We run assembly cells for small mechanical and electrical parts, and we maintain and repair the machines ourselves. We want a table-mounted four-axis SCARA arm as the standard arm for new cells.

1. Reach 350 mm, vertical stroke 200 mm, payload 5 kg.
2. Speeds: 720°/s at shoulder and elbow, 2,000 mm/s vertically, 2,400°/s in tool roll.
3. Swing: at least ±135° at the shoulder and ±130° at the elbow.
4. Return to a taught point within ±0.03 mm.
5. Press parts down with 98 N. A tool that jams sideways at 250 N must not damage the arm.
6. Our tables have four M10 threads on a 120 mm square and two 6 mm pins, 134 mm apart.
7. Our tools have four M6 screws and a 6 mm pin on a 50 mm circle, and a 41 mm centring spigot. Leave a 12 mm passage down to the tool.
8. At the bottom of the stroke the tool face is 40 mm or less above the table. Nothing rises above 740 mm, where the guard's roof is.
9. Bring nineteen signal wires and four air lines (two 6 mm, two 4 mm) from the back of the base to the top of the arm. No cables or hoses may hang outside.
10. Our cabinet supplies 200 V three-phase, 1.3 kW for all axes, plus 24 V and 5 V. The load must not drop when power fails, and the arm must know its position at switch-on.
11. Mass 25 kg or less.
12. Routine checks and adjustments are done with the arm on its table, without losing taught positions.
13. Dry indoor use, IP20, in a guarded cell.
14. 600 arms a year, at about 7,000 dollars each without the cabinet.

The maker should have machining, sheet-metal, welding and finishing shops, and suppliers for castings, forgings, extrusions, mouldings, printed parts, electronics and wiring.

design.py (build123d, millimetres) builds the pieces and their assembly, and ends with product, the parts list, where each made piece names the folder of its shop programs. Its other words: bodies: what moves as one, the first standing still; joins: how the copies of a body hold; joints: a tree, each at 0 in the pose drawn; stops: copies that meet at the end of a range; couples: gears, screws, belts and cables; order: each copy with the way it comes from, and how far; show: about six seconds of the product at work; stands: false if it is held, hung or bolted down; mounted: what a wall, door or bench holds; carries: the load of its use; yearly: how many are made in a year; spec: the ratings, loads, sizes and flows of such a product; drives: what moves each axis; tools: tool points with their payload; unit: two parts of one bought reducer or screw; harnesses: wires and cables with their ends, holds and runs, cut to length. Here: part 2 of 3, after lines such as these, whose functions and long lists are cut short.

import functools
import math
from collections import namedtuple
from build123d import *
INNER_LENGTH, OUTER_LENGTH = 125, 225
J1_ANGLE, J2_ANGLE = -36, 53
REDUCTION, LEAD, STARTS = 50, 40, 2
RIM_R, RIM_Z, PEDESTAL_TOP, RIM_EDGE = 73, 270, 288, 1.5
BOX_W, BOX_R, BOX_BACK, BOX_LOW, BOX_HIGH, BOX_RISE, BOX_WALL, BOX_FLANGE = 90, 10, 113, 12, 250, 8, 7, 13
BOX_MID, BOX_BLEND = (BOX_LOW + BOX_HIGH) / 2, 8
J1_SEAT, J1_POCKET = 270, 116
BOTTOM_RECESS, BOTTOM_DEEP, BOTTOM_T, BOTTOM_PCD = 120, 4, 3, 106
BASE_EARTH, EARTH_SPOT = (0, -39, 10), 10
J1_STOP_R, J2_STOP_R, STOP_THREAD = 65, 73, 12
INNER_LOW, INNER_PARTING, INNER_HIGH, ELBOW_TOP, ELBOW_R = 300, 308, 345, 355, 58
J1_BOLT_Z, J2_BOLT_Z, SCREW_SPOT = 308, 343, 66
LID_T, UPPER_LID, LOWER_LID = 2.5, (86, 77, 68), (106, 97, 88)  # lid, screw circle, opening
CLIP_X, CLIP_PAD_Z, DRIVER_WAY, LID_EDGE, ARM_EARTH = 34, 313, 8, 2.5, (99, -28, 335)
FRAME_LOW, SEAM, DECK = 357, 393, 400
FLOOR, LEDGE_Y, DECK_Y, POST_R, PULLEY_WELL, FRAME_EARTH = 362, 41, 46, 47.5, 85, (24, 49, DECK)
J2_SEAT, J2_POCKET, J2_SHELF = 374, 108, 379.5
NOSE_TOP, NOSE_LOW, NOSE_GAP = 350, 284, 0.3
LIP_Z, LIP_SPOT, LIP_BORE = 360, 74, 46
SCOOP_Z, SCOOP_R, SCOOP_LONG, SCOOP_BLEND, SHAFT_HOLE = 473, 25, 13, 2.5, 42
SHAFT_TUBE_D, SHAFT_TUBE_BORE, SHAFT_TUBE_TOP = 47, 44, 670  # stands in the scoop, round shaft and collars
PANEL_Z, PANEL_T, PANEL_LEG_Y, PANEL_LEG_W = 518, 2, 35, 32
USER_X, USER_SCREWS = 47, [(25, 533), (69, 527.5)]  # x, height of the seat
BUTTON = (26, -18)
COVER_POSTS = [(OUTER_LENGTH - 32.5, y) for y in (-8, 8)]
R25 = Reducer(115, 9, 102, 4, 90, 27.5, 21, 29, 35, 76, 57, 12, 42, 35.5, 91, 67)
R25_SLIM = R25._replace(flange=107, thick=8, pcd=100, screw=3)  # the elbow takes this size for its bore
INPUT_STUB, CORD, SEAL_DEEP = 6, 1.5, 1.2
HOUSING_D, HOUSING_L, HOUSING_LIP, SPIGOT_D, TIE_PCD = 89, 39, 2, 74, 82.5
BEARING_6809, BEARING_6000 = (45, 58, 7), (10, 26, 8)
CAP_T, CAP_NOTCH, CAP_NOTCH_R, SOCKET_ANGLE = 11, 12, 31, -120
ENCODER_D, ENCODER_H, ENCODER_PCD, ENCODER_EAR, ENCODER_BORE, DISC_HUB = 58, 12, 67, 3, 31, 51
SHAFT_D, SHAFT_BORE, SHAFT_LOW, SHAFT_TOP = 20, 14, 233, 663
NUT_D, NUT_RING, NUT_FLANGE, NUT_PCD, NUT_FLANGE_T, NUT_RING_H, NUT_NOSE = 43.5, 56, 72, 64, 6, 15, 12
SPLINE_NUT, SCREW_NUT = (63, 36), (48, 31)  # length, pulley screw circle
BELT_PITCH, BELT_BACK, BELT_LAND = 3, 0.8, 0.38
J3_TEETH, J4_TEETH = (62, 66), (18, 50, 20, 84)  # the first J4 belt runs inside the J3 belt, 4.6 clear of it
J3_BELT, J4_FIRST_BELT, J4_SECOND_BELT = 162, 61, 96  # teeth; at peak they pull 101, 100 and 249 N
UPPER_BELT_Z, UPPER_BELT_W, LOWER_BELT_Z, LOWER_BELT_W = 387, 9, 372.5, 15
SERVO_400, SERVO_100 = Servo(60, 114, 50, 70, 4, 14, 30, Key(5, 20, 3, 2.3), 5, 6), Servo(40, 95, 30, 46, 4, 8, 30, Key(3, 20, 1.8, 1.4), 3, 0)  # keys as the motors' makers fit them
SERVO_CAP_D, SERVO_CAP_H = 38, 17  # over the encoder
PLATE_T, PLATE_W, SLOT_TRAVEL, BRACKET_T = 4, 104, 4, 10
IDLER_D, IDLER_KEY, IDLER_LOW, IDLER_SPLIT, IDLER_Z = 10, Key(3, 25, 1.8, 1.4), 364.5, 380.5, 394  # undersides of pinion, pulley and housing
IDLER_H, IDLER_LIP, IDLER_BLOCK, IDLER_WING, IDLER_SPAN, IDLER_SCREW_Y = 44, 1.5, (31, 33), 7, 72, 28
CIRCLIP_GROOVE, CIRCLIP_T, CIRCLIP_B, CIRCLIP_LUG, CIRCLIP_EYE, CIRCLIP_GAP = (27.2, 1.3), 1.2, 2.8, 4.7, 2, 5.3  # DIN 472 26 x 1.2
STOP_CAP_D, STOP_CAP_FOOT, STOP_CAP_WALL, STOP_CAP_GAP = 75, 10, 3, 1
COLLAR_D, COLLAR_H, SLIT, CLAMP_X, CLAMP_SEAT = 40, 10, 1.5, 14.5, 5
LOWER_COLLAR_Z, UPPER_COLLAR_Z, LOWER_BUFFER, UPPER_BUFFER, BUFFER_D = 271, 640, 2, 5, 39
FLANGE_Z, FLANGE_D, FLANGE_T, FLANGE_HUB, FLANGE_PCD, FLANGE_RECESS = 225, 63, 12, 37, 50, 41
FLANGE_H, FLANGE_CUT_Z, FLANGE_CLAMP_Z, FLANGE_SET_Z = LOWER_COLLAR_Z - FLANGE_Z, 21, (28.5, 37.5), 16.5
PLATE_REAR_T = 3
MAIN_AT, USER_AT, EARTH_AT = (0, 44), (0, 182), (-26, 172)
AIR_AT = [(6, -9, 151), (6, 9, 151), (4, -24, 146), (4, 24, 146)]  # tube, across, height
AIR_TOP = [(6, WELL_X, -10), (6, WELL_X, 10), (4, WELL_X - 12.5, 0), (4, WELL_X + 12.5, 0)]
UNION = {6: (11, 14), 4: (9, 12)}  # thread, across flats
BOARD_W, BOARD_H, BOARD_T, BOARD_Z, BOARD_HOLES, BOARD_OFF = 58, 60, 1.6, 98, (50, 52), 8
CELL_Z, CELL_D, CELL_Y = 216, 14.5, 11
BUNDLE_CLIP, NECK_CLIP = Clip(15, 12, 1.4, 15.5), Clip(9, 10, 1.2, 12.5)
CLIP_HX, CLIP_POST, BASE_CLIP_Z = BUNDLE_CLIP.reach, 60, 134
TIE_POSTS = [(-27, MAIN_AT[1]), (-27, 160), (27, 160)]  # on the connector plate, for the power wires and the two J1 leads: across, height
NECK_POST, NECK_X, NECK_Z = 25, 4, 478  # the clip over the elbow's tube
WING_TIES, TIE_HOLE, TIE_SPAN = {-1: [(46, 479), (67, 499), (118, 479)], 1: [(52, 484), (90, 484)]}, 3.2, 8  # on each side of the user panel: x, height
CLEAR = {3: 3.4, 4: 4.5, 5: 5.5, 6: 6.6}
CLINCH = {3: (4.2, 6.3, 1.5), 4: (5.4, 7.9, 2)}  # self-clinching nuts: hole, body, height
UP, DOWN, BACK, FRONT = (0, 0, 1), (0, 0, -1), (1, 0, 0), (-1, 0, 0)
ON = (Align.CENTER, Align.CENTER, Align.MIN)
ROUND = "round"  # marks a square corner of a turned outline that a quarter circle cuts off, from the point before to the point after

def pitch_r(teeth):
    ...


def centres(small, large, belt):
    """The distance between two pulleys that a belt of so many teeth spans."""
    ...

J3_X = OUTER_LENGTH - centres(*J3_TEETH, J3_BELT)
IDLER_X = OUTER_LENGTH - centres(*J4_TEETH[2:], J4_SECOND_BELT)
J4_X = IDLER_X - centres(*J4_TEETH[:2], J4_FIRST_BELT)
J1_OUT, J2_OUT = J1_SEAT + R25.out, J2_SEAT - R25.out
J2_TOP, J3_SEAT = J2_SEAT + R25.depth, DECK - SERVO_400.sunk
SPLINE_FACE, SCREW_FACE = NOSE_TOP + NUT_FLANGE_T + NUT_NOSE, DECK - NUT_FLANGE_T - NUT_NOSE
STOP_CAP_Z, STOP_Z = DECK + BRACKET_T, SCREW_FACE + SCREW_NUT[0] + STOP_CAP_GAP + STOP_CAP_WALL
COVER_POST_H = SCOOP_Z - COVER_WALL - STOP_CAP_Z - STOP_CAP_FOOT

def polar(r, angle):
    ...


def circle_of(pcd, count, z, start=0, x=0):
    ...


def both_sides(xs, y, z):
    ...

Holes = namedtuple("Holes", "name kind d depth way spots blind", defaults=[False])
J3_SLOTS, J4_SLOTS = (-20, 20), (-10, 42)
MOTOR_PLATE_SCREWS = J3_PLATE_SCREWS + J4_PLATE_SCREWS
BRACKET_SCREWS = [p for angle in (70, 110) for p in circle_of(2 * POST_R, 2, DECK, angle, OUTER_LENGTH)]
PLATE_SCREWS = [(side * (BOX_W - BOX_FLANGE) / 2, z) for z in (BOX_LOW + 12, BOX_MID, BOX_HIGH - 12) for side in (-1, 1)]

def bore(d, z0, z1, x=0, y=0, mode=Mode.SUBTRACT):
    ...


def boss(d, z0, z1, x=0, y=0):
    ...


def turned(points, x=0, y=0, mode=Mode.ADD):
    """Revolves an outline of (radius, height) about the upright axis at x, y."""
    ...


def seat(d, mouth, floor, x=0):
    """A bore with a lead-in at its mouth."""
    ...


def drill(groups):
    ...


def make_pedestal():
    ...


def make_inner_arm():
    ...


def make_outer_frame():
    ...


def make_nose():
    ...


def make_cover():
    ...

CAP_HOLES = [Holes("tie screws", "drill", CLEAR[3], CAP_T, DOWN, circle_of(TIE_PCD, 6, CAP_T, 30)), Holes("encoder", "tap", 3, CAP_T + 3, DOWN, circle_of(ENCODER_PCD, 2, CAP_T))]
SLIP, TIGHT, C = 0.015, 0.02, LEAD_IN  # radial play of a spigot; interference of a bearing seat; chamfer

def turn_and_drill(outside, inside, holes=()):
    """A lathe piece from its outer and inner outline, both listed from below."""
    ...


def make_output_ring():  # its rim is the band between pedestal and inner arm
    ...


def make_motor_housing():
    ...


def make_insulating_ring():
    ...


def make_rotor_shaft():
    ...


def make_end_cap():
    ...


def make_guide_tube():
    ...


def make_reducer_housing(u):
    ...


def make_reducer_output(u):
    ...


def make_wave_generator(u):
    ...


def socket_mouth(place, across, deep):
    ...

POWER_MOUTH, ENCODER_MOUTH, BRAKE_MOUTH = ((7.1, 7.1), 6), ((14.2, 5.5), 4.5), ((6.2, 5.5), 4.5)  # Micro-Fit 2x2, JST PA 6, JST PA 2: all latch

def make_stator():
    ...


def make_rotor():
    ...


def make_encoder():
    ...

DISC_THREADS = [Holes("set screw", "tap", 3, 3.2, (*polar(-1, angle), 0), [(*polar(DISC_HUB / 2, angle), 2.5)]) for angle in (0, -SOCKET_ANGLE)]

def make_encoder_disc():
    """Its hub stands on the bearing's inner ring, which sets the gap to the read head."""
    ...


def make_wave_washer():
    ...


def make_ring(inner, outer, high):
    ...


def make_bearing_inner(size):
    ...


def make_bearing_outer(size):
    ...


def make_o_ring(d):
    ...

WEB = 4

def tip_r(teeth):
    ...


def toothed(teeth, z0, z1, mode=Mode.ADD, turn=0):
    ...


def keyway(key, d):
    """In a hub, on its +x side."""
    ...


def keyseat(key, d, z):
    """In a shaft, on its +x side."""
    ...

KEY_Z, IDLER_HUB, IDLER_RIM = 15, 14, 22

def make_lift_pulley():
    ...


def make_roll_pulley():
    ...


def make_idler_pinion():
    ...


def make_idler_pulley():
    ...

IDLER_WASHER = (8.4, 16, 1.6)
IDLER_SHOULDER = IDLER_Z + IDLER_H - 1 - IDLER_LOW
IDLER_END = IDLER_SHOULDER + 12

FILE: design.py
def idler_shaft_outline():
    """Its head is the pinion's lower rim; an M8 nut draws pulleys and bearings together. The nut takes threadlocker and 6 N m only, for the thin head and the thread's relief."""
    r = IDLER_D / 2 - 0.005
    return [(IDLER_RIM / 2, -1.5), (IDLER_RIM / 2, 0), (r, 0), (r, IDLER_SHOULDER - 0.3), (r - 0.3, IDLER_SHOULDER), (4, IDLER_SHOULDER), (4, IDLER_END - 0.8), (3.2, IDLER_END)], []


IDLER_RELIEF = (6.2, 2.5)


def make_idler_shaft():
    with BuildPart() as part:
        add(turn_and_drill(*idler_shaft_outline()))
        turned([(IDLER_RELIEF[0] / 2, IDLER_SHOULDER), (5, IDLER_SHOULDER), (5, IDLER_SHOULDER + IDLER_RELIEF[1]), (IDLER_RELIEF[0] / 2, IDLER_SHOULDER + IDLER_RELIEF[1])], mode=Mode.SUBTRACT)
        keyseat(IDLER_KEY, IDLER_D, KEY_Z)
    return part.part


def make_key(key):
    with BuildPart() as part:
        with BuildSketch(Plane.YZ):
            SlotOverall(key.long - 0.1, key.wide - 0.02, rotation=90)
        extrude(amount=key.wide)
    return part.part


IDLER_BEARINGS = (IDLER_LIP, IDLER_H - BEARING_6000[2])
SPACER = (10.2, IDLER_HUB, IDLER_H - IDLER_LIP - 2 * BEARING_6000[2])


def make_bearing_spacer():
    return make_ring(*SPACER)


def tension_slots(xs, y):
    with Locations(*both_sides(xs, y, 0)):
        SlotCenterToCenter(SLOT_TRAVEL, CLEAR[4], mode=Mode.SUBTRACT)


CIRCLIP_Z = IDLER_LIP + BEARING_6000[2]
IDLER_SEATS = [(BEARING_6000[1] + TIGHT, IDLER_H, CIRCLIP_Z), (BEARING_6000[1] - TIGHT / 2, CIRCLIP_Z, IDLER_LIP)]  # diameter, mouth, floor
IDLER_WAY, IDLER_SLOTS, WING_Z = 23, (-7, 7), DECK + PLATE_T - IDLER_Z


def idler_plan(z, span, slots=()):
    with BuildSketch(Plane.XY.offset(z)) as plan:
        RectangleRounded(IDLER_BLOCK[0], span, 4)
        if slots:
            tension_slots(slots, IDLER_SCREW_Y)
    return plan.sketch


def make_idler_housing():
    """It hangs through the fork of the J4 motor plate, close over the pulleys. The lower bearing is shut in between a lip and a circlip, the upper one floats."""
    with BuildPart() as part:
        extrude(idler_plan(0, IDLER_BLOCK[1]), IDLER_H)
        extrude(idler_plan(WING_Z, IDLER_SPAN, IDLER_SLOTS), IDLER_WING)
        seat(*IDLER_SEATS[0])
        bore(*IDLER_SEATS[1])
        bore(CIRCLIP_GROOVE[0], CIRCLIP_Z, CIRCLIP_Z + CIRCLIP_GROOVE[1])
        bore(IDLER_WAY, 0, IDLER_H)
    return part.part


def make_circlip():
    r = CIRCLIP_GROOVE[0] / 2
    reach, across = r - CIRCLIP_LUG + CIRCLIP_EYE, CIRCLIP_GAP / 2 + CIRCLIP_EYE  # an eye from the middle of the ring, and of the gap
    turn = math.asin(across / reach)
    with BuildPart() as part:
        with BuildSketch() as flat:
            Circle(r + CIRCLIP_B)
            with Locations((0, -0.2 * CIRCLIP_B)):  # the ring thins toward its lugs
                Circle(r - 0.8 * CIRCLIP_B, mode=Mode.SUBTRACT)
            with Locations(Rot(0, 0, math.degrees(turn)) * Pos(-CIRCLIP_GAP / 4, -r)):
                Rectangle(2 * CIRCLIP_EYE + CIRCLIP_GAP / 2, 2 * CIRCLIP_LUG)
            mirror(about=Plane.YZ)
            Circle(r, mode=Mode.INTERSECT)
            Rectangle(CIRCLIP_GAP, 2 * r, align=(Align.CENTER, Align.MAX), mode=Mode.SUBTRACT)
            fillet(flat.vertices(), 0.2 * CIRCLIP_B)
            with Locations(*[(side * across, -reach * math.cos(turn)) for side in (-1, 1)]):
                Circle(CIRCLIP_EYE / 2, mode=Mode.SUBTRACT)
        extrude(amount=CIRCLIP_T)
    return part.part


def at_shaft(spots, z):
    return [(p[0] - OUTER_LENGTH, p[1], z) for p in spots]


BRACKET_R, BRACKET_W = 51.5, 44
BRACKET_HOLES = [Holes("screws", "drill", CLEAR[4], BRACKET_T, DOWN, at_shaft(BRACKET_SCREWS, BRACKET_T)), Holes("nut screws", "drill", CLEAR[4], BRACKET_T, DOWN, circle_of(NUT_PCD, 6, BRACKET_T, 30))]


def bracket_plan():
    """A bridge over the well, which stays open before and behind it. It floats 0.25 each way on its screws, so the shaft lines the screw nut up with the spline nut."""
    with BuildSketch() as plan:
        Circle(BRACKET_R)
        Rectangle(BRACKET_W, 3 * BRACKET_R, mode=Mode.INTERSECT)
        Circle(STOP_CAP_D / 2)
        fillet([v for v in plan.vertices() if abs(v.Y) > 1], 3)
    return plan.sketch


def make_nut_bracket():
    with BuildPart() as part:
        extrude(bracket_plan(), BRACKET_T, dir=UP)
        seat(NUT_RING, 0, BRACKET_T)
        drill(BRACKET_HOLES)
    return part.part


STOP_CAP_HOLES = [Holes("nut screws", "drill", CLEAR[4], STOP_CAP_FOOT, DOWN, circle_of(NUT_PCD, 6, STOP_CAP_FOOT, 30)), Holes("cover posts", "tap", 3, STOP_CAP_FOOT, DOWN, at_shaft(COVER_POSTS, STOP_CAP_FOOT))]


def stop_cap_outline():
    """It stands still over the turning screw nut, and takes the upper buffer at the end of the stroke."""
    r, ring, room, way, top = STOP_CAP_D / 2, NUT_RING / 2 + 0.1, NUT_D / 2 + STOP_CAP_GAP, SHAFT_D / 2 + 1, STOP_Z - STOP_CAP_Z
    dome, step = room + STOP_CAP_WALL, NUT_RING_H - BRACKET_T + STOP_CAP_GAP
    return ([(r, 0), (r, STOP_CAP_FOOT), (dome, STOP_CAP_FOOT), (dome, top - 1), (dome - 1, top)],
            [(ring + C, 0), (ring, C), (ring, step), (room, step), (room, top - STOP_CAP_WALL), (way, top - STOP_CAP_WALL), (way, top - C), (way + C, top)])


def make_stop_cap():
    return turn_and_drill(*stop_cap_outline(), STOP_CAP_HOLES)


def motor_threads(s):
    return Holes("motor screws", "tap", s.screw, PLATE_T, DOWN, circle_of(s.pcd, 4, PLATE_T, 45))


FORK_X = round(IDLER_X - J4_X)
J3_PLATE_HOLES = [motor_threads(SERVO_400)]
J4_PLATE_HOLES = [motor_threads(SERVO_100), Holes("idler housing", "tap", 4, PLATE_T, DOWN, both_sides([FORK_X + x for x in IDLER_SLOTS], IDLER_SCREW_Y, PLATE_T))]


def j3_plate_plan():
    with BuildSketch() as plan:
        RectangleRounded(SERVO_400.frame, PLATE_W, 4)
        Circle(SERVO_400.pilot / 2 + 0.1, mode=Mode.SUBTRACT)
        tension_slots(J3_SLOTS, DECK_Y)
    return plan.sketch


def j4_plate_plan():
    """It carries motor and idler, so the first belt is tensioned on the bench and the second by sliding the whole plate."""
    back, front = -SERVO_100.frame / 2, FORK_X + IDLER_BLOCK[0] / 2
    with BuildSketch() as plan:
        with Locations(((back + front) / 2, 0)):
            RectangleRounded(front - back, PLATE_W, 4)
        with Locations((front, 0)):
            RectangleRounded(2 * IDLER_BLOCK[0] + 2, IDLER_BLOCK[1] + 0.6, 4, mode=Mode.SUBTRACT)
        with GridLocations(0, 62, 1, 2):  # windows over both spans of the J3 belt, for finger and tension meter
            RectangleRounded(24, 18, 4, mode=Mode.SUBTRACT)
        Circle(SERVO_100.pilot / 2 + 0.1, mode=Mode.SUBTRACT)
        tension_slots(J4_SLOTS, DECK_Y)
    return plan.sketch


def motor_plate(plan, holes):
    with BuildPart() as part:
        extrude(plan, PLATE_T)
        drill(holes)
    return part.part


def make_j3_motor_plate():
    return motor_plate(j3_plate_plan(), J3_PLATE_HOLES)


def make_j4_motor_plate():
    return motor_plate(j4_plate_plan(), J4_PLATE_HOLES)


def servo_sockets(s):
    """Power, brake and encoder sockets, in a block on the +y side; their mouths look back along the arm."""
    return [Location(Plane((s.frame / 2 - 20, s.frame / 2 + 4.5, z), (0, 0, 1), (-1, 0, 0))) for z in (42, 52, 65)]


def make_servo(s):
    with BuildPart() as part:
        with BuildSketch():
            RectangleRounded(s.frame, s.frame, 3)
        extrude(amount=6)
        with BuildSketch():
            Rectangle(s.frame, s.frame)
            with PolarLocations(s.pcd / 2 + 2, 4, 45):  # flutes for the screws
                Circle(6.5, mode=Mode.SUBTRACT)
        extrude(amount=s.length - SERVO_CAP_H)
        turned([(0, 6), (SERVO_CAP_D / 2, 6), (SERVO_CAP_D / 2, s.length - 3), (SERVO_CAP_D / 2 - 3, s.length), (0, s.length)])
        boss(s.pilot, -3, 0)
        with Locations((s.frame / 2 - 14, s.frame / 2 + 4, 36)):
            Box(12, 10, 38, align=ON)
        for place, mouth in zip(servo_sockets(s), (POWER_MOUTH, BRAKE_MOUTH, ENCODER_MOUTH)):
            socket_mouth(place, *mouth)
        bore(s.shaft + 0.1, -3, 40.1)
        drill([Holes("flange", "drill", CLEAR[s.screw], 6, UP, circle_of(s.pcd, 4, 0, 45))])
    return part.part


def servo_key_z(s):
    return 1 + s.key.long / 2 - s.stub


def shaft_end_thread(s):
    return Holes("end screw", "tap", s.end_screw, 2 * s.end_screw + 1, UP, [(0, 0, -s.stub)], True)


def make_servo_shaft(s):
    with BuildPart() as part:
        turned([(0, -s.stub), (s.shaft / 2 - C, -s.stub), (s.shaft / 2 - 0.005, C - s.stub), (s.shaft / 2 - 0.005, 40), (0, 40)])
        keyseat(s.key, s.shaft, servo_key_z(s))
        drill([shaft_end_thread(s)])
    return part.part


HUB_L, HUB_WALL, RIM_T, PULLEY_FACE, END_WASHER_T = 7, 6, 1, 10, 1


def motor_pulley_threads(s):
    """One set screw bears on the key, the other on the shaft."""
    return [Holes("set screw", "tap", 4, HUB_WALL + 1, (*polar(-1, angle), 0), [(*polar(s.shaft / 2 + HUB_WALL, angle), -PULLEY_FACE / 2 - RIM_T - HUB_L / 2)]) for angle in (0, 90)]


def make_motor_pulley(s, teeth, belt):
    half = PULLEY_FACE / 2
    with BuildPart() as part:
        toothed(teeth, -half, half, turn=belt % 2 * 180 / teeth)  # in mesh with its belt
        for z in (-half - RIM_T, half):
            boss(2 * tip_r(teeth) + 4, z, z + RIM_T)
        boss(s.shaft + 2 * HUB_WALL, -half - RIM_T - HUB_L - s.sunk, -half - RIM_T)  # to the shaft's end
        bore(s.shaft, -20, 20)
        keyway(s.key, s.shaft)
        drill(motor_pulley_threads(s))
    return part.part


def make_end_washer(s):
    return make_ring(s.end_screw + 0.3, 4 * s.end_screw, END_WASHER_T)


def make_belt(small, large, teeth, wide):
    r1, r2, c = pitch_r(small), pitch_r(large), centres(small, large, teeth)
    a = math.asin((r1 - r2) / c)
    run, wrap = c * math.cos(a), r2 * (math.pi - 2 * a)

    def point(s, h):  # s along the pitch line, h outside it
        if s < run:
            return (r1 + h) * math.sin(a) + s * math.cos(a), (r1 + h) * math.cos(a) - s * math.sin(a)
        if s < run + wrap:
            return c + (r2 + h) * math.sin(a + (s - run) / r2), (r2 + h) * math.cos(a + (s - run) / r2)
        if s < 2 * run + wrap:
            x, y = point(2 * run + wrap - s - 1e-9, h)
            return x, -y
        t = a - (s - 2 * run - wrap) / r1
        return (r1 + h) * math.sin(t), -(r1 + h) * math.cos(t)

    corners = [point(s, BELT_BACK) for s in (0, run, run + wrap, 2 * run + wrap)]
    with BuildPart() as part:
        with BuildLine() as back:
            Line(*corners[:2])
            ThreePointArc(corners[1], (c + r2 + BELT_BACK, 0), corners[2])
            Line(*corners[2:])
            ThreePointArc(corners[3], (-r1 - BELT_BACK, 0), corners[0])
        first, flank = run + wrap / 2 + BELT_PITCH / 2, [(1, 0), (0.78, 0.6), (0.3, 1.13)]
        tooth = [(-u, deep) for u, deep in flank] + flank[::-1]
        inside = [point((first + k * BELT_PITCH + u) % (teeth * BELT_PITCH), -BELT_LAND - deep) for k in range(teeth) for u, deep in tooth]
        extrude(Face(back.wire(), [Wire.make_polygon(inside)]).moved(Pos(0, 0, -wide / 2)), wide, dir=UP)
    return part.part


def nut_threads(size):
    return Holes("pulley", "tap", 4, 8, DOWN, circle_of(size[1], 6, NUT_FLANGE_T + NUT_NOSE), True)


SCREW_RING_THREADS = Holes("bracket", "tap", 4, NUT_FLANGE_T, UP, circle_of(NUT_PCD, 6, 0, 30))


def make_nut_ring(tapped):
    """The outer ring of a nut's support bearing; its flange seats on z = 0."""
    r, b, f = NUT_RING / 2 - SLIP, NUT_D / 2 + 0.05, NUT_FLANGE / 2 - SLIP
    return turn_and_drill([(r - C, -NUT_RING_H), (r, C - NUT_RING_H), (r, 0), (f, 0), (f, NUT_FLANGE_T - C), (f - C, NUT_FLANGE_T)], [(b, -NUT_RING_H), (b, NUT_FLANGE_T)],
                          [SCREW_RING_THREADS if tapped else SCREW_RING_THREADS._replace(kind="drill", d=CLEAR[4])])


GROOVE_R, GROOVE_OUT, SPLINES = 1.6, 0.6, 4


def make_nut(size):
    top, r, b = NUT_FLANGE_T + NUT_NOSE, NUT_D / 2 - SLIP, SHAFT_D / 2 + 0.05
    with BuildPart() as part:
        add(turn_and_drill([(r, top - size[0]), (r, top - C), (r - C, top)], [(b, top - size[0]), (b, top)], [nut_threads(size)]))
        if size == SPLINE_NUT:  # the rows of balls
            for x, y, _ in circle_of(SHAFT_D + 2 * GROOVE_OUT, SPLINES, 0, 15):
                boss(2 * GROOVE_R - 0.06, top - size[0] + 5, top - 5, x, y)
    return part.part


# ======== Shaft, collars and tool flange
def make_shaft():
    """Ball screw spline 20 x 40: straight grooves all along, and two right-handed helical grooves that run out through both ends."""
    length, r = SHAFT_TOP - SHAFT_LOW, SHAFT_D / 2 - 0.01
    with BuildPart(mode=Mode.PRIVATE) as one_turn:
        with BuildSketch(Plane.XZ) as section:
            Polygon((r - 0.8, -0.6), (r + 0.4, -1.8), (r + 0.4, 1.8), (r - 0.8, 0.6), align=None)
        sweep(section.sketch, Edge.make_helix(LEAD, LEAD, r), is_frenet=True)
    with BuildPart() as part:
        turned([(SHAFT_BORE / 2, 0), (r - 1, 0), (r, 1), (r, length - 1), (r - 1, length), (SHAFT_BORE / 2, length)])
        for z in range(-LEAD // STARTS - 8, length + 3, LEAD // STARTS):
            add(one_turn.part.moved(Location((0, 0, z), (0, 0, 15))), mode=Mode.SUBTRACT, clean=False)
        for x, y, _ in circle_of(SHAFT_D + 2 * GROOVE_OUT, SPLINES, 0, 15):
            bore(2 * GROOVE_R, 0, length, x, y)
        with Locations(Rot(0, 0, FLANGE_TURN) * Pos(0, SHAFT_D / 2, FLANGE_Z + FLANGE_SET_Z - SHAFT_LOW)):  # flat for the set screw
            Box(10, 1.4, 8, mode=Mode.SUBTRACT)
    return part.part


FLANGE_TURN = -45


def collar_outline():
    r, b = COLLAR_D / 2, SHAFT_D / 2
    return [(r - C, 0), (r, C), (r, COLLAR_H - C), (r - C, COLLAR_H)], [(b + C, 0), (b, C), (b, COLLAR_H - C), (b + C, COLLAR_H)]


def clamp_holes(x, heights):
    """Counterbore, clearance and thread of M4 clamp screws across a slit on the +x side."""
    way = (0, -1, 0)
    return [Holes("counterbore", "flat", 7.5, 13, way, [(x, CLAMP_SEAT + 13, z) for z in heights]), Holes("clearance", "flat", CLEAR[4], CLAMP_SEAT, way, [(x, CLAMP_SEAT, z) for z in heights]),
            Holes("clamp screw", "tap", 4, 16, way, [(x, 0, z) for z in heights])]


NOTCH_OUT = 6


def open_counterbores(x, heights):
    """Each counterbore is milled open toward the rim, so that it leaves no feather edge."""
    with BuildSketch(Plane.XZ.offset(-CLAMP_SEAT)) as notches:
        with Locations(*[(x + NOTCH_OUT / 2, z) for z in heights]):
            SlotCenterToCenter(NOTCH_OUT, NOTCH_OUT)
    extrude(notches.sketch, -COLLAR_D / 2, mode=Mode.SUBTRACT)


def make_stop_collar():
    with BuildPart() as part:
        add(turn_and_drill(*collar_outline(), clamp_holes(CLAMP_X, [COLLAR_H / 2])))
        open_counterbores(CLAMP_X, [COLLAR_H / 2])
        Box(COLLAR_D, SLIT, COLLAR_H, align=(Align.MIN, Align.CENTER, Align.MIN), mode=Mode.SUBTRACT)
    return part.part


def make_upper_buffer():
    return make_ring(SHAFT_D + 0.4, BUFFER_D, UPPER_BUFFER)


def make_lower_buffer():
    return make_ring(SHAFT_D + 0.4, BUFFER_D, LOWER_BUFFER)


def tool_flange_outline():
    r, hub, b, stop = FLANGE_D / 2, FLANGE_HUB / 2, SHAFT_D / 2, SHAFT_LOW - FLANGE_Z
    return ([(r - 1.5, 0), (r - 0.5, 1), (r - 0.5, 3.5), (r, 4), (r, 6.5), (r - 1.5, 7), (r - 1.5, FLANGE_T - 1.5), (r - 1.5, FLANGE_T, ROUND), (r - 3, FLANGE_T),
             (hub + 1, FLANGE_T), (hub + 1, FLANGE_CUT_Z - 1.5), (hub, FLANGE_CUT_Z - 0.5), (hub, FLANGE_H - 3), (hub - 3, FLANGE_H)],
            [(FLANGE_RECESS / 2 + C, 0), (FLANGE_RECESS / 2, C), (FLANGE_RECESS / 2, 4), (SHAFT_BORE / 2, 4), (SHAFT_BORE / 2, stop), (b, stop), (b, FLANGE_H - C), (b + C, FLANGE_H)])


FLANGE_CLAMP_X = 13.5
FLANGE_HOLES = [Holes("tool screws", "tap", 6, FLANGE_T, UP, circle_of(FLANGE_PCD, 4, 0, 45)), Holes("tool dowel", "ream", 6, 7, UP, circle_of(FLANGE_PCD, 1, 0), True)]
FLANGE_SIDE_HOLES = clamp_holes(FLANGE_CLAMP_X, FLANGE_CLAMP_Z) + [Holes("set screw", "tap", 4, 10.5, (0, -1, 0), [(0, FLANGE_HUB / 2 + 1, FLANGE_SET_Z)])]
FLANGE_SLIT, SLIT_SAW, SLIT_END = 2, 32, (24.5, 29)


def make_tool_flange():
    with BuildPart() as part:
        add(turn_and_drill(*tool_flange_outline(), FLANGE_HOLES + FLANGE_SIDE_HOLES))
        with Locations((0, 0, FLANGE_CUT_Z)):  # a cross cut and a slit free the two jaws
            Box(FLANGE_HUB, FLANGE_HUB + 2, FLANGE_SLIT, align=(Align.MIN, Align.CENTER, Align.MIN), mode=Mode.SUBTRACT)
        with BuildSketch(Plane.XZ):
            SlotCenterPoint((SLIT_END[0], FLANGE_H), SLIT_END, SLIT_SAW)
        extrude(amount=FLANGE_SLIT / 2, both=True, mode=Mode.SUBTRACT)
        open_counterbores(FLANGE_CLAMP_X, FLANGE_CLAMP_Z)
    return part.part


# ======== Sheet pieces
def sunk(screw, t, spots):
    return Holes("screws", "sink", CLEAR[screw], t, DOWN, [(x, y, t) for x, y, _ in spots])


def clinched(screw, t, way, spots):
    """Holes for self-clinching nuts; way is the screw's."""
    return Holes("clinch nuts", "drill", CLINCH[screw][0], t, way, spots)


def disc(d, t, holes):
    with BuildPart() as part:
        boss(d, 0, t)
        drill(holes)
    return part.part


UPPER_LID_SCREWS, LOWER_LID_HOLES = circle_of(UPPER_LID[1], 4, 0, 45), [sunk(3, LID_T, circle_of(LOWER_LID[1], 4, 0, 45))]


def upper_lid_plan():
    with BuildSketch() as plan:
        Circle(UPPER_LID[0] / 2)
        with Locations(*UPPER_LID_SCREWS):
            Circle(CLEAR[3] / 2, mode=Mode.SUBTRACT)
    return plan.sketch


def make_upper_lid():
    """It lies flush in the arm, and the button heads of its screws stand on it."""
    with BuildPart() as part:
        extrude(upper_lid_plan(), LID_T)
    return part.part


def make_lower_lid():
    return disc(LOWER_LID[0], LID_T, LOWER_LID_HOLES)


BOTTOM_HOLES = [sunk(4, BOTTOM_T, circle_of(BOTTOM_PCD, 4, 0, 45))]


def make_bottom_plate():
    return disc(BOTTOM_RECESS - 1, BOTTOM_T, BOTTOM_HOLES)


SHAFT_TUBE_HOLES = [Holes("cover screws", "drill", CLEAR[3], LID_T, DOWN, at_shaft(COVER_POSTS, LID_T))]


def make_shaft_tube():
    """Its foot lies under the two front cover screws, its lower edge follows the falling roof, and its rim is rounded for the tool's hoses."""
    high = SHAFT_TUBE_TOP - SCOOP_Z
    with BuildPart() as part:
        boss(SHAFT_TUBE_D, -6, high)
        with BuildSketch(Plane.XZ):
            Polygon((-30, -10), (30, -10), (30, -8.3), (14, 0), (-30, 0), align=None)
        extrude(amount=30, both=True, mode=Mode.SUBTRACT)
        boss(2 * SCOOP_R - 1.2, 0, LID_T, -SCOOP_LONG)
        bore(SHAFT_TUBE_BORE, -6, high)
        drill(SHAFT_TUBE_HOLES)
        fillet(part.edges().group_by(Axis.Z)[-1], 0.6)
    return part.part


PANEL_FOOT_Y, USER_HOLE, BUTTON_HOLE, MAIN_HOLE, MAIN_SQUARE = 46, 20.2, 12.2, 32.4, 36
PANEL_HOLES = [clinched(3, PANEL_T, DOWN, [(x, 0, 0) for x, _ in USER_SCREWS])]
PANEL_H = PANEL_Z - J2_TOP - HOUSING_L - CAP_T


def user_panel_plan():
    """The top of the user panel, without its legs."""
    half = PANEL_LEG_Y - 6
    with BuildSketch() as plan:
        Polygon((-26, -17), (-16, -half), (36, -half), (76, -8), (76, 8), (36, half), (-16, half), (-26, 17), align=None)
        fillet(plan.vertices(), 3)
        for d, x, y in [(UNION[tube][0] + 0.2, x, y) for tube, x, y in AIR_TOP] + [(USER_HOLE, USER_X, 0), (BUTTON_HOLE, *BUTTON)]:
            with Locations((x, y)):
                Circle(d / 2, mode=Mode.SUBTRACT)
    return plan.sketch


LEG_X = 6
LEG_FRONT = LEG_X + PANEL_LEG_W / 2
WINGS = {-1: [(LEG_FRONT, 461), (124, 461), (124, 492), (76, 507), (62, 507), (60, 488), (LEG_FRONT, 488)],
         1: [(LEG_FRONT, 464), (48, 464), (54, 476), (96, 476), (96, 492), (47, 492), (44, 483), (LEG_FRONT, 483)]}  # x, height
LEG_HOLES = {-1: 9, 1: CLEAR[4]}  # the way to the neck clip's screw; the screw of its post


def wing_plan(side):
    """A leg's wing beside the J3 motor, by x and height. The branches lie on its outer face, and each tie goes through a pair of holes."""
    with BuildSketch() as plan:
        Polygon(*WINGS[side], align=None)
        fillet([v for v in plan.vertices() if v.X > LEG_FRONT + 1], 3)
        with Locations(*WING_TIES[side]):
            with GridLocations(0, TIE_SPAN, 1, 2):
                Circle(TIE_HOLE / 2, mode=Mode.SUBTRACT)
    return plan.sketch


def make_user_panel():
    t, y = PANEL_T, PANEL_LEG_Y
    with BuildPart() as part:
        extrude(user_panel_plan(), t, dir=DOWN)
        with BuildSketch(Plane.YZ.offset(LEG_X)) as leg:
            Polygon((y - 7, 0), (y - 7, -t), (y - t, -t), (y - t, -PANEL_H), (PANEL_FOOT_Y, -PANEL_H), (PANEL_FOOT_Y, t - PANEL_H), (y, t - PANEL_H), (y, 0), align=None)
            for corner, r in (((y - t, -t), t), ((y, t - PANEL_H), t), ((y, 0), 2 * t), ((y - t, -PANEL_H), 2 * t)):
                fillet(leg.vertices().sort_by_distance((*corner, 0))[0], r)
            mirror(about=Plane.YZ)
        extrude(amount=PANEL_LEG_W / 2, both=True)
        for side in (-1, 1):
            extrude(Pos(0, side * y, -PANEL_Z) * Rot(90, 0, 0) * wing_plan(side), t, dir=(0, -side, 0))
            bore(CLEAR[3], -PANEL_H, t - PANEL_H, 0, side * TIE_PCD / 2)
        drill(PANEL_HOLES + [Holes("neck clip", "drill", d, t, (0, -side, 0), [(NECK_X + NECK_CLIP.reach, side * y, NECK_Z - PANEL_Z)]) for side, d in LEG_HOLES.items()])
    return part.part


BOARD_SPOTS = [(x * BOARD_HOLES[0] / 2, y * BOARD_HOLES[1] / 2) for x in (-1, 1) for y in (-1, 1)]
MAIN_SCREWS = [(MAIN_AT[0] + x * MAIN_SQUARE / 2, MAIN_AT[1] + y * MAIN_SQUARE / 2) for x in (-1, 1) for y in (-1, 1)]
HOLDER_SCREWS, POSTS = [(x, CELL_Z) for x in (-15, 15)], [(CLIP_HX, BASE_CLIP_Z), *TIE_POSTS]
REAR_HOLES = [Holes("main connector", "tap", 3, PLATE_REAR_T, DOWN, [(x, y, PLATE_REAR_T) for x, y in MAIN_SCREWS]), clinched(4, PLATE_REAR_T, UP, [(*EARTH_AT, 0)])]


def connector_plate_plan():
    with BuildSketch() as plan:
        with Locations((0, BOX_MID)):
            RectangleRounded(BOX_W, BOX_HIGH - BOX_LOW, BOX_R)
        holes = [(CLEAR[4], *p) for p in PLATE_SCREWS + POSTS] + [(MAIN_HOLE, *MAIN_AT), (USER_HOLE, *USER_AT)] + [(UNION[tube][0] + 0.2, x, y) for tube, x, y in AIR_AT]
        for d, x, y in holes + [(CLEAR[3], x, BOARD_Z + y) for x, y in BOARD_SPOTS] + [(CLEAR[3], *p) for p in HOLDER_SCREWS]:
            with Locations((x, y)):
                Circle(d / 2, mode=Mode.SUBTRACT)
    return plan.sketch


def make_connector_plate():
    with BuildPart() as part:
        extrude(connector_plate_plan(), PLATE_REAR_T)
        drill(REAR_HOLES)
    return part.part


def make_junction_board():
    with BuildPart() as part:
        with BuildSketch():
            Rectangle(BOARD_W, BOARD_H)
            with Locations(*BOARD_SPOTS):
                Circle(1.6, mode=Mode.SUBTRACT)
        extrude(amount=BOARD_T)
    return part.part

# ======== Connectors, fittings and fasteners; panel parts have the panel's face at z = 0
def hexagon(flats, z0, z1, mode=Mode.ADD):
    with BuildSketch(Plane.XY.offset(z0)) as section:
        RegularPolygon(flats / 2, 6, major_radius=False, rotation=30)
    extrude(section.sketch, z1 - z0, mode=mode)


def grip_flutes(d, z0, z1, count):
    with Locations((0, 0, z0)):
        with PolarLocations(d / 2 + 0.6, count):
            Cylinder(1.2, z1 - z0, align=ON, mode=Mode.SUBTRACT)


MAIN_REAR, USER_REAR, BUTTON_REAR, UNION_REAR = 12, 9, 12, 13
MOTOR_COLUMNS = (-6.6, -2.2, 2.2, 6.6)  # the main connector's pins
POWER_PINS = [(u, v) for u in MOTOR_COLUMNS for v in (-12.5, -8.5, -4.5)] + [(u, 0) for u in (*MOTOR_COLUMNS, -13.5, -10, 10, 13.5)]
SIGNAL_PINS = [(u, v) for v in (6, 9, 12) for u in (-6, -3, 0, 3, 6)]


def make_main_connector():
    with BuildPart() as part:
        with BuildSketch():
            RectangleRounded(MAIN_SQUARE + 9, MAIN_SQUARE + 9, 4)
            with GridLocations(MAIN_SQUARE, MAIN_SQUARE, 2, 2):
                Circle(CLEAR[3] / 2, mode=Mode.SUBTRACT)
        extrude(amount=3)
        turned([(0, -MAIN_REAR), (16, -MAIN_REAR), (16, 1), (20.5, 1), (20.5, 30), (19, 33), (17, 33), (17, 18), (0, 18)])
        with Locations(*[(u, v, 18) for u, v in POWER_PINS + SIGNAL_PINS]):
            Cylinder(0.8, 9, align=ON)
    return part.part


def make_user_connector():
    with BuildPart() as part:
        turned([(0, -USER_REAR), (10, -USER_REAR), (10, 0), (13, 0), (13, 19), (11.5, 19), (11.5, 27), (9.5, 27), (9.5, 24), (0, 24)])
        for pcd, count in ((0, 1), (7.5, 6), (14.5, 12)):
            with Locations(*circle_of(pcd, count, 20)):
                Cylinder(0.6, 4, align=ON, mode=Mode.SUBTRACT)
    return part.part


def make_connector_cap():
    with BuildPart() as part:
        turned([(11.5, 0), (14.5, 0), (15, 0.5), (15, 8), (15.5, 8), (15.5, 10.5), (15, 11), (0, 11), (0, 8), (11.5, 8)])
        grip_flutes(30, 0, 8, 18)
    return part.part


def make_dust_cap():
    """A screw cap with a skirt; its slanted end is the grip."""
    with BuildPart() as part:
        turned([(13.3, 0), (22, 0), (22.5, 21), (21.5, 36), (0, 36), (0, 23), (11.5, 23), (11.5, 15.5), (13.3, 15.5)])
        split(bisect_by=Plane((0, 0, 28.5), z_dir=(0, 0.22, 1)), keep=Keep.BOTTOM)
        fillet(part.faces().sort_by(Axis.Z)[-1].edges(), 2)
    return part.part


def make_hex_nut(d, flats, high):
    with BuildPart() as part:
        hexagon(flats, 0, high)
        bore(d, 0, high)
    return part.part


def make_clinch_nut(d):
    """Its knurled shank sinks into the sheet, whose face is z = 0."""
    hole, body, high = CLINCH[d]
    return turn_and_drill([(hole / 2 + 0.02, -1.4), (hole / 2 + 0.02, 0), (body / 2, 0), (body / 2, high)], [(d / 2, -1.4), (d / 2, high)])


def make_union(tube):
    thread, flats = UNION[tube]
    with BuildPart() as part:
        boss(thread, 2 - UNION_REAR, 8)
        boss(thread - 1, -UNION_REAR, 10)
        hexagon(flats, 0, 4)
        bore(tube, -UNION_REAR, -2)
        bore(tube, 0, 10)
        bore(tube - 1.5, -2, 0)
    return part.part


def make_button():
    with BuildPart() as part:
        turned([(0, -BUTTON_REAR), (6, -BUTTON_REAR), (6, 0), (7, 0), (7, 17), (6.5, 17.5), (4.5, 17.5), (4.5, 19.5), (4, 20), (0, 20)])
    return part.part


HOLDER = (58, 39, 2)
HOLDER_THREADS = Holes("inserts in the middle rib", "tap", 3, 8, UP, [(x, 0, 0) for x, _ in HOLDER_SCREWS])


def make_battery_holder():
    with BuildPart() as part:
        Box(HOLDER[0], HOLDER[1], 12, align=ON)
        with BuildSketch(Plane.YZ):  # each cradle reaches past its cell's middle
            with Locations(*[(side * CELL_Y, HOLDER[2] + CELL_D / 2) for side in (-1, 1)]):
                Circle(CELL_D / 2 + 0.02)
        extrude(amount=25.2, both=True, mode=Mode.SUBTRACT)
        drill([HOLDER_THREADS])
    return part.part


def make_cell():
    return turn_and_drill([(CELL_D / 2 - 0.4, 0), (CELL_D / 2, 0.5), (CELL_D / 2, 48.6), (CELL_D / 2 - 0.4, 49.1), (2.5, 49.1), (2.5, 50.4)], [])


def make_p_clip(size):
    r = size.d / 2 + size.t
    with BuildPart() as part:
        with BuildSketch(Plane.XZ):
            Rectangle(size.reach + 5, 2 * size.t, align=Align.MIN)
            with Locations((0, r)):
                Circle(r)
                Circle(size.d / 2, mode=Mode.SUBTRACT)
        extrude(amount=size.wide / 2, both=True)
        fillet(part.edges().filter_by(Axis.Z).group_by(Axis.X)[-1], 4)
        bore(4.4, 0, 2 * size.t, size.reach)
    return part.part


def make_standoff(d, length, stud=0):
    with BuildPart() as part:
        hexagon({3: 5.5, 4: 7}[d], 0, length)
        bore(d, max(length - 10, 0) if stud else 0, length)
        if stud:
            boss(d, -stud, 0)
    return part.part


def make_dowel(length):
    return turn_and_drill([(1.6, 0), (2.005, 0.4), (2.005, length - 0.4), (1.6, length)], [])


@functools.cache
def make_screw(name):
    """A screw by its standard name; z = 0 is the seat of its head, or the top of a countersunk or set screw."""
    standard, size = name.split(" M")
    d, length = map(int, size.split("x"))
    r, head = d / 2, {3: 2.75, 4: 3.5, 5: 4.25, 8: 6.5}[d]
    top = {"ISO4762": [(r, 0), (head, 0), (head, 0.9 * d), (0.9 * head, d)], "ISO7380": [(r, 0), (0.95 * d, 0), (0.95 * d, 0.08 * d), (0.86 * d, 0.22 * d), (0.39 * d, 0.55 * d)],
           "ISO10642": [(r, -0.62 * d), (1.12 * d, 0)], "ISO4026": [(r, 0)]}[standard]
    key = {"ISO4762": {3: 2.5, 4: 3, 5: 4, 8: 6}[d], "ISO4026": d / 2}.get(standard, 0.63 * d)
    with BuildPart() as part:
        turned([(0, -length), (0.77 * r, -length), (r, 0.12 * d - length), *top, (0, top[-1][1])])
        hexagon(key, top[-1][1] - (0.55 if standard == "ISO4762" else 0.35) * d, top[-1][1], Mode.SUBTRACT)
    return part.part


# ======== Where things stand
OVER = Rot(180, 0, 0)
INNER = Rot(0, 0, 180 + J1_ANGLE)
ELBOW = INNER * Pos(INNER_LENGTH, 0, 0)
OUTER = ELBOW * Rot(0, 0, J2_ANGLE)
QUILL = OUTER * Pos(OUTER_LENGTH, 0, 0)
J1_UNIT, J2_UNIT, J2_OUTPUT = Pos(0, 0, J1_SEAT), OUTER * Pos(0, 0, J2_SEAT) * OVER, ELBOW * Pos(0, 0, J2_SEAT) * Rot(0, 180, 0)
M1, M2 = Pos(0, 0, J1_SEAT - R25.depth) * OVER * Rot(0, 0, 180), OUTER * Pos(0, 0, J2_TOP)
CAPS = [place * Pos(0, 0, HOUSING_L) for place in (M1, M2)]
ENCODERS = [cap * Pos(0, 0, CAP_T) for cap in CAPS]
M3, M4, IDLER = OUTER * Pos(J3_X, 0, J3_SEAT + PLATE_T), OUTER * Pos(J4_X, 0, DECK + PLATE_T), OUTER * Pos(IDLER_X, 0, 0)
SERVOS = [(M3, SERVO_400), (M4, SERVO_100)]
MOTOR_PULLEYS = [OUTER * Pos(x, 0, UPPER_BELT_Z) for x in (J3_X, J4_X)]
SPLINE, SCREW = QUILL * Pos(0, 0, NOSE_TOP), QUILL * Pos(0, 0, DECK) * OVER
COLLARS = [QUILL * Pos(0, 0, z) * Rot(0, 0, a) for z, a in ((LOWER_COLLAR_Z, 145), (UPPER_COLLAR_Z, -35), (UPPER_COLLAR_Z + COLLAR_H, 235))]
FLANGE = QUILL * Pos(0, 0, FLANGE_Z) * Rot(0, 0, FLANGE_TURN)
PANEL = OUTER * Pos(0, 0, PANEL_Z)
REAR = Location(Plane((BOX_BACK, 0, 0), (0, 1, 0), (1, 0, 0)))
REAR_FACE = REAR * Pos(0, 0, PLATE_REAR_T)
BOARD, BATTERY = REAR * Pos(0, BOARD_Z, -BOARD_OFF) * Rot(0, 180, 0), REAR * Pos(0, CELL_Z, 0) * Rot(0, 180, 0)
BOTTOM = Pos(0, 0, BOTTOM_DEEP) * OVER
LIDS = [INNER * Pos(0, 0, INNER_HIGH - LID_T), ELBOW * Pos(0, 0, INNER_LOW + LID_T) * OVER]
CLIPS = [REAR * Pos(0, BASE_CLIP_Z, -CLIP_POST) * OVER, INNER * Pos(CLIP_X, 0, CLIP_PAD_Z) * Rot(0, 0, 90)]
NECK = OUTER * Pos(NECK_X, PANEL_LEG_Y - PANEL_T - NECK_POST, NECK_Z) * Rot(90, 0, 0)
USERS = [REAR_FACE * Pos(*USER_AT), PANEL * Pos(USER_X, 0)]
UNIONS = {size: [REAR_FACE * Pos(x, y) for tube, x, y in AIR_AT if tube == size] + [PANEL * Pos(x, y) * Rot(0, 0, 90 if size == 6 else 0) for tube, x, y in AIR_TOP if tube == size] for size in UNION}
EARTHS = [REAR * Pos(*EARTH_AT) * OVER, INNER * Pos(*ARM_EARTH) * OVER, OUTER * Pos(*FRAME_EARTH), Pos(*BASE_EARTH) * OVER]
WASHER_T = 0.8


def each(place, spots, turn=Location()):
    return [place * Pos(*spot) * turn for spot in spots]


def under(place):
    """Where a panel part's nut sits, on the user panel or the connector plate."""
    return place * Pos(0, 0, -PANEL_T if place.position.Z > SEAM else -PLATE_REAR_T) * OVER


def far_side(place, *groups):
    return [place * Location(Plane(Vector(spot) + Vector(h.way) * h.depth, z_dir=h.way)) for h in groups for spot in h.spots]


def set_screw(place, h, tip, length):
    """Where a set screw stands in a radial hole, with its tip at the given radius."""
    return place * Location(Plane(Vector(0, 0, h.spots[0][2]) - Vector(h.way) * (tip + length), z_dir=-Vector(h.way)))


if __name__ == "__main__":
    end_cap, encoder, encoder_disc, collar, p_clip, cell, user_connector = make_end_cap(), make_encoder(), make_encoder_disc(), make_stop_collar(), make_p_clip(BUNDLE_CLIP), make_cell(), make_user_connector()
    motor_inner, motor_outer, idler_inner, idler_outer = (make(size) for size in (BEARING_6809, BEARING_6000) for make in (make_bearing_inner, make_bearing_outer))
    union_6, union_4, nut_6, nut_4, user_nut = make_union(6), make_union(4), make_hex_nut(*UNION[6], 3), make_hex_nut(*UNION[4], 3), make_hex_nut(20, 24, 3)
    board_post, cover_post, washer = make_standoff(3, BOARD_OFF), make_standoff(3, COVER_POST_H, 6), make_ring(4.3, 9, WASHER_T)
    clinch_3, wave_washer, earth_washer, clip_post = make_clinch_nut(3), make_wave_washer(), make_ring(4.3, 8, WASHER_T), make_standoff(4, CLIP_POST)
    rotor_shaft, rotor, motor_housing, insulating_ring, stator, guide_tube = make_rotor_shaft(), make_rotor(), make_motor_housing(), make_insulating_ring(), make_stator(), make_guide_tube()
    assembly = Compound(children=[
        Location() * make_pedestal(),  # Pedestal-1
        J1_UNIT * make_reducer_housing(R25),  # J1 reducer housing-1
        INNER * J1_UNIT * make_reducer_output(R25),  # J1 reducer output-1
        J1_UNIT * make_wave_generator(R25),  # J1 wave generator-1
        J1_UNIT * Pos(0, 0, SEAL_DEEP / 2) * make_o_ring(R25.seal),  # J1 flange seal-1
        Pos(0, 0, J1_OUT - SEAL_DEEP / 2) * make_o_ring(R25.out_seal),  # J1 output seal-1
        *[p * make_screw("ISO4762 M4x16") for p in each(J1_UNIT, circle_of(R25.pcd, 12, R25.thick, 15))],  # J1 flange screw
        M1 * rotor_shaft,  # J1 rotor shaft-1
        M1 * rotor,  # J1 rotor-1
        M1 * motor_housing,  # J1 motor housing-1
        M1 * stator,  # J1 stator-1
        *[p * make_screw("ISO4762 M3x60") for p in each(CAPS[0], CAP_HOLES[0].spots)],  # J1 tie screw
        INNER * Pos(0, 0, J1_OUT) * make_output_ring(),  # Output ring-1
        INNER * Pos(-R25.out_pcd / 2, 0, J1_OUT - 6) * make_dowel(24),  # Shoulder dowel-1
        INNER * make_inner_arm(),  # Inner arm-1
        *[p * make_screw("ISO4762 M4x25") for p in each(INNER, circle_of(R25.out_pcd, R25.out_n, J1_BOLT_Z, 15))],  # Shoulder screw
        *[p * make_screw("ISO4762 M8x12") for p in (Pos(J1_STOP_R, 0, PEDESTAL_TOP), ELBOW * Pos(-J2_STOP_R, 0, INNER_HIGH + 2))],  # Stop screw
        LIDS[0] * make_upper_lid(),  # Upper lid-1
        LIDS[1] * make_lower_lid(),  # Lower lid-1
        *[p * make_screw("ISO7380 M3x8") for p in each(LIDS[0] * Pos(0, 0, LID_T), UPPER_LID_SCREWS)],  # Upper lid screw
        *[p * make_screw("ISO10642 M3x8") for p in each(LIDS[1], LOWER_LID_HOLES[0].spots)],  # Lid screw
        OUTER * make_outer_frame(),  # Outer frame-1
        J2_UNIT * make_reducer_housing(R25_SLIM),  # J2 reducer housing-1
        J2_OUTPUT * make_reducer_output(R25_SLIM),  # J2 reducer output-1
        J2_UNIT * make_wave_generator(R25_SLIM),  # J2 wave generator-1
        J2_UNIT * Pos(0, 0, SEAL_DEEP / 2) * make_o_ring(R25.seal),  # J2 flange seal-1
        ELBOW * Pos(0, 0, J2_OUT + SEAL_DEEP / 2) * make_o_ring(R25.out_seal),  # J2 output seal-1
        *[p * make_screw("ISO4762 M3x14") for p in each(J2_UNIT, circle_of(R25_SLIM.pcd, 12, R25_SLIM.thick, 15))],  # J2 flange screw
        *[p * make_screw("ISO4762 M4x16") for p in each(ELBOW, circle_of(R25.out_pcd, R25.out_n, J2_BOLT_Z, 15), OVER)],  # Elbow screw
        ELBOW * Pos(R25.out_pcd / 2, 0, J2_BOLT_Z) * make_dowel(16),  # Dowel-1
        M2 * rotor_shaft,  # J2 rotor shaft-1
        M2 * rotor,  # J2 rotor-1
        M2 * motor_housing,  # J2 motor housing-1
        M2 * stator,  # J2 stator-1
        *[CAPS[1] * Pos(x, y, z + PANEL_T * (abs(x) < 1)) * make_screw("ISO4762 M3x60") for x, y, z in CAP_HOLES[0].spots],  # J2 tie screw
        *[p * Pos(0, 0, HOUSING_LIP) * insulating_ring for p in (M1, M2)],  # Insulating ring
        *[p * make_screw("ISO4762 M3x8") for place in (M1, M2) for p in each(place, circle_of(R25.in_pcd, 6, INPUT_STUB + 4))],  # Rotor screw
        *[p * Pos(0, 0, -2) * motor_inner for p in CAPS],  # Motor bearing inner ring
        *[p * Pos(0, 0, -2) * motor_outer for p in CAPS],  # Motor bearing outer ring
        *[p * Pos(0, 0, BEARING_6809[2] - 2) * wave_washer for p in CAPS],  # Wave washer
        *[p * end_cap for p in CAPS],  # End cap
        *[p * encoder_disc for p in ENCODERS],  # Encoder disc
        *[set_screw(p, h, BEARING_6809[0] / 2, 3) * make_screw("ISO4026 M3x3") for p in ENCODERS for h in DISC_THREADS],  # Disc set screw
        *[p * encoder for p in ENCODERS],  # Encoder
        *[p * make_screw("ISO4762 M3x8") for place in ENCODERS for p in each(place, circle_of(ENCODER_PCD, 2, ENCODER_EAR))],  # Encoder screw
        INNER * Pos(0, 0, J1_OUT) * guide_tube,  # J1 guide tube-1
        ELBOW * Pos(0, 0, J2_OUT) * OVER * guide_tube,  # J2 guide tube-1
        QUILL * make_nose(),  # Nose housing-1
        SPLINE * make_nut_ring(False),  # Spline nut ring-1
        SPLINE * make_nut(SPLINE_NUT),  # Spline nut-1
        *[p * make_screw("ISO4762 M4x20") for p in each(QUILL, circle_of(NUT_PCD, 6, LIP_Z, 30))],  # Nose screw
        QUILL * Pos(0, 0, SPLINE_FACE) * make_roll_pulley(),  # Roll pulley-1
        QUILL * Pos(0, 0, SCREW_FACE) * make_lift_pulley(),  # Lift pulley-1
        *[p * make_screw("ISO7380 M4x10") for p in each(QUILL, circle_of(SPLINE_NUT[1], 6, SPLINE_FACE + WEB)) + each(QUILL, circle_of(SCREW_NUT[1], 6, SCREW_FACE - WEB), OVER)],  # Pulley screw
        SCREW * make_nut_ring(True),  # Screw nut ring-1
        SCREW * make_nut(SCREW_NUT),  # Ball screw nut-1
        QUILL * Pos(0, 0, DECK) * make_nut_bracket(),  # Nut bracket-1
        *[p * make_screw("ISO4762 M4x16") for p in each(QUILL * Pos(0, 0, DECK), BRACKET_HOLES[0].spots)],  # Bracket screw
        QUILL * Pos(0, 0, STOP_CAP_Z) * make_stop_cap(),  # Stop cap-1
        *[p * make_screw("ISO4762 M4x25") for p in each(QUILL * Pos(0, 0, STOP_CAP_Z), STOP_CAP_HOLES[0].spots)],  # Stop cap screw
        IDLER * Pos(0, 0, IDLER_Z) * make_idler_housing(),  # Idler housing-1
        IDLER * Pos(0, 0, IDLER_LOW) * make_idler_shaft(),  # Idler shaft-1
        IDLER * Pos(IDLER_D / 2 - IDLER_KEY.seat, 0, IDLER_LOW + KEY_Z) * make_key(IDLER_KEY),  # Key-1
        IDLER * Pos(0, 0, IDLER_LOW) * make_idler_pinion(),  # Idler pinion-1
        IDLER * Pos(0, 0, IDLER_SPLIT) * make_idler_pulley(),  # Idler pulley-1
        *[IDLER * Pos(0, 0, IDLER_Z + z) * idler_inner for z in IDLER_BEARINGS],  # Idler bearing inner ring
        *[IDLER * Pos(0, 0, IDLER_Z + z) * idler_outer for z in IDLER_BEARINGS],  # Idler bearing outer ring
        IDLER * Pos(0, 0, IDLER_Z + CIRCLIP_Z) * make_circlip(),  # Idler circlip-1
        IDLER * Pos(0, 0, IDLER_Z + CIRCLIP_Z) * make_bearing_spacer(),  # Bearing spacer-1
        IDLER * Pos(0, 0, IDLER_Z + IDLER_H) * make_ring(*IDLER_WASHER),  # Idler washer-1
        IDLER * Pos(0, 0, IDLER_Z + IDLER_H + IDLER_WASHER[2]) * make_hex_nut(8, 13, 6.8),  # Idler nut-1
        OUTER * Pos(J3_X, 0, UPPER_BELT_Z) * make_belt(*J3_TEETH, J3_BELT, UPPER_BELT_W),  # J3 belt-1
        OUTER * Pos(J4_X, 0, UPPER_BELT_Z) * make_belt(*J4_TEETH[:2], J4_FIRST_BELT, UPPER_BELT_W),  # J4 first belt-1
        IDLER * Pos(0, 0, LOWER_BELT_Z) * make_belt(*J4_TEETH[2:], J4_SECOND_BELT, LOWER_BELT_W),  # J4 second belt-1
        OUTER * Pos(J3_X, 0, J3_SEAT) * make_j3_motor_plate(),  # J3 motor plate-1
        OUTER * Pos(J4_X, 0, DECK) * make_j4_motor_plate(),  # J4 motor plate-1
        M3 * make_servo(SERVO_400),  # J3 motor-1
        M3 * make_servo_shaft(SERVO_400),  # J3 motor shaft-1
        M4 * make_servo(SERVO_100),  # J4 motor-1
        M4 * make_servo_shaft(SERVO_100),  # J4 motor shaft-1
        MOTOR_PULLEYS[0] * make_motor_pulley(SERVO_400, J3_TEETH[0], J3_BELT),  # J3 motor pulley-1
        MOTOR_PULLEYS[1] * make_motor_pulley(SERVO_100, J4_TEETH[0], J4_FIRST_BELT),  # J4 motor pulley-1
        *[p * Pos(s.shaft / 2 - s.key.seat, 0, servo_key_z(s)) * make_key(s.key) for p, s in SERVOS[:1]],  # J3 motor key
        *[p * Pos(s.shaft / 2 - s.key.seat, 0, servo_key_z(s)) * make_key(s.key) for p, s in SERVOS[1:]],  # J4 motor key
        *[set_screw(p, h, s.shaft / 2 + up, 4) * make_screw("ISO4026 M4x4") for p, (_, s) in zip(MOTOR_PULLEYS, SERVOS) for h, up in zip(motor_pulley_threads(s), (s.key.wide - s.key.seat, 0))],  # Pulley set screw
        M3 * Pos(0, 0, -SERVO_400.stub) * OVER * make_end_washer(SERVO_400),  # J3 end washer-1
        M4 * Pos(0, 0, -SERVO_100.stub) * OVER * make_end_washer(SERVO_100),  # J4 end washer-1
        M3 * Pos(0, 0, -SERVO_400.stub - END_WASHER_T) * OVER * make_screw("ISO7380 M5x10"),  # J3 end screw-1
        M4 * Pos(0, 0, -SERVO_100.stub - END_WASHER_T) * OVER * make_screw("ISO7380 M3x6"),  # J4 end screw-1
        *[p * make_screw("ISO4762 M4x10") for place, s in ((M3, SERVO_400), (M4, SERVO_100)) for p in each(place, circle_of(s.pcd, 4, 6, 45))],  # Motor screw
        *[p * washer for p in each(OUTER * Pos(0, 0, PLATE_T), MOTOR_PLATE_SCREWS)],  # Motor plate washer
        *[p * washer for p in each(M4 * Pos(0, 0, IDLER_WING - PLATE_T), J4_PLATE_HOLES[1].spots)],  # Idler screw washer
        *[p * make_screw("ISO4762 M4x12") for p in each(OUTER * Pos(0, 0, PLATE_T + WASHER_T), MOTOR_PLATE_SCREWS)],  # Motor plate screw
        *[p * make_screw("ISO4762 M4x12") for p in each(M4 * Pos(0, 0, IDLER_WING - PLATE_T + WASHER_T), J4_PLATE_HOLES[1].spots)],  # Idler screw
        QUILL * Pos(0, 0, SHAFT_LOW) * make_shaft(),  # Screw spline shaft-1
        *[p * collar for p in COLLARS],  # Stop collar
        QUILL * Pos(0, 0, UPPER_COLLAR_Z - UPPER_BUFFER) * make_upper_buffer(),  # Upper buffer-1
        QUILL * Pos(0, 0, LOWER_COLLAR_Z + COLLAR_H) * make_lower_buffer(),  # Lower buffer-1
        FLANGE * make_tool_flange(),  # Tool flange-1
        *[p * Rot(-90, 0, 0) * make_screw("ISO4762 M4x12") for p in [c * Pos(CLAMP_X, CLAMP_SEAT, COLLAR_H / 2) for c in COLLARS] + [FLANGE * Pos(FLANGE_CLAMP_X, CLAMP_SEAT, z) for z in FLANGE_CLAMP_Z]],  # Clamp screw
        FLANGE * Pos(0, SHAFT_D / 2 - 0.7 + 8, FLANGE_SET_Z) * Rot(-90, 0, 0) * make_screw("ISO4026 M4x8"),  # Flange set screw-1
        PANEL * make_user_panel(),  # User panel-1
        OUTER * make_cover(),  # Cover-1
        QUILL * Pos(0, 0, SCOOP_Z) * make_shaft_tube(),  # Shaft tube-1
        *[OUTER * Pos(x, y, STOP_CAP_Z + STOP_CAP_FOOT) * cover_post for x, y in COVER_POSTS],  # Cover post
        *[OUTER * Pos(x, y, SCOOP_Z + LID_T) * make_screw("ISO7380 M3x10") for x, y in COVER_POSTS],  # Front cover screw
        OUTER * Pos(USER_SCREWS[0][0], 0, USER_SCREWS[0][1]) * make_screw("ISO4762 M3x20"),  # Long cover screw-1
        OUTER * Pos(USER_SCREWS[1][0], 0, USER_SCREWS[1][1]) * make_screw("ISO4762 M3x14"),  # Top cover screw-1
        *[p * clinch_3 for p in far_side(PANEL, PANEL_HOLES[0])],  # Small clinch nut
        far_side(REAR, REAR_HOLES[1])[0] * make_clinch_nut(4),  # Clinch nut-1
        PANEL * Pos(*BUTTON) * make_button(),  # Brake release button-1
        under(PANEL * Pos(*BUTTON)) * make_hex_nut(12, 14, 2),  # Button nut-1
        *[p * user_connector for p in USERS],  # User connector
        *[under(p) * user_nut for p in USERS],  # Connector nut
        USERS[1] * Pos(0, 0, 19) * make_connector_cap(),  # Connector cap-1
        USERS[0] * Pos(0, 0, 4) * make_dust_cap(),  # Dust cap-1
        *[p * union_6 for p in UNIONS[6][:2]],  # Large air union
        *[p * union_6 for p in UNIONS[6][2:]],  # Large swivel union
        *[under(p) * nut_6 for p in UNIONS[6]],  # Large union nut
        *[p * union_4 for p in UNIONS[4][:2]],  # Small air union
        *[p * union_4 for p in UNIONS[4][2:]],  # Small swivel union
        *[under(p) * nut_4 for p in UNIONS[4]],  # Small union nut
        REAR * make_connector_plate(),  # Connector plate-1
        *[p * make_screw("ISO7380 M4x10") for p in each(REAR_FACE, PLATE_SCREWS)],  # Connector plate screw
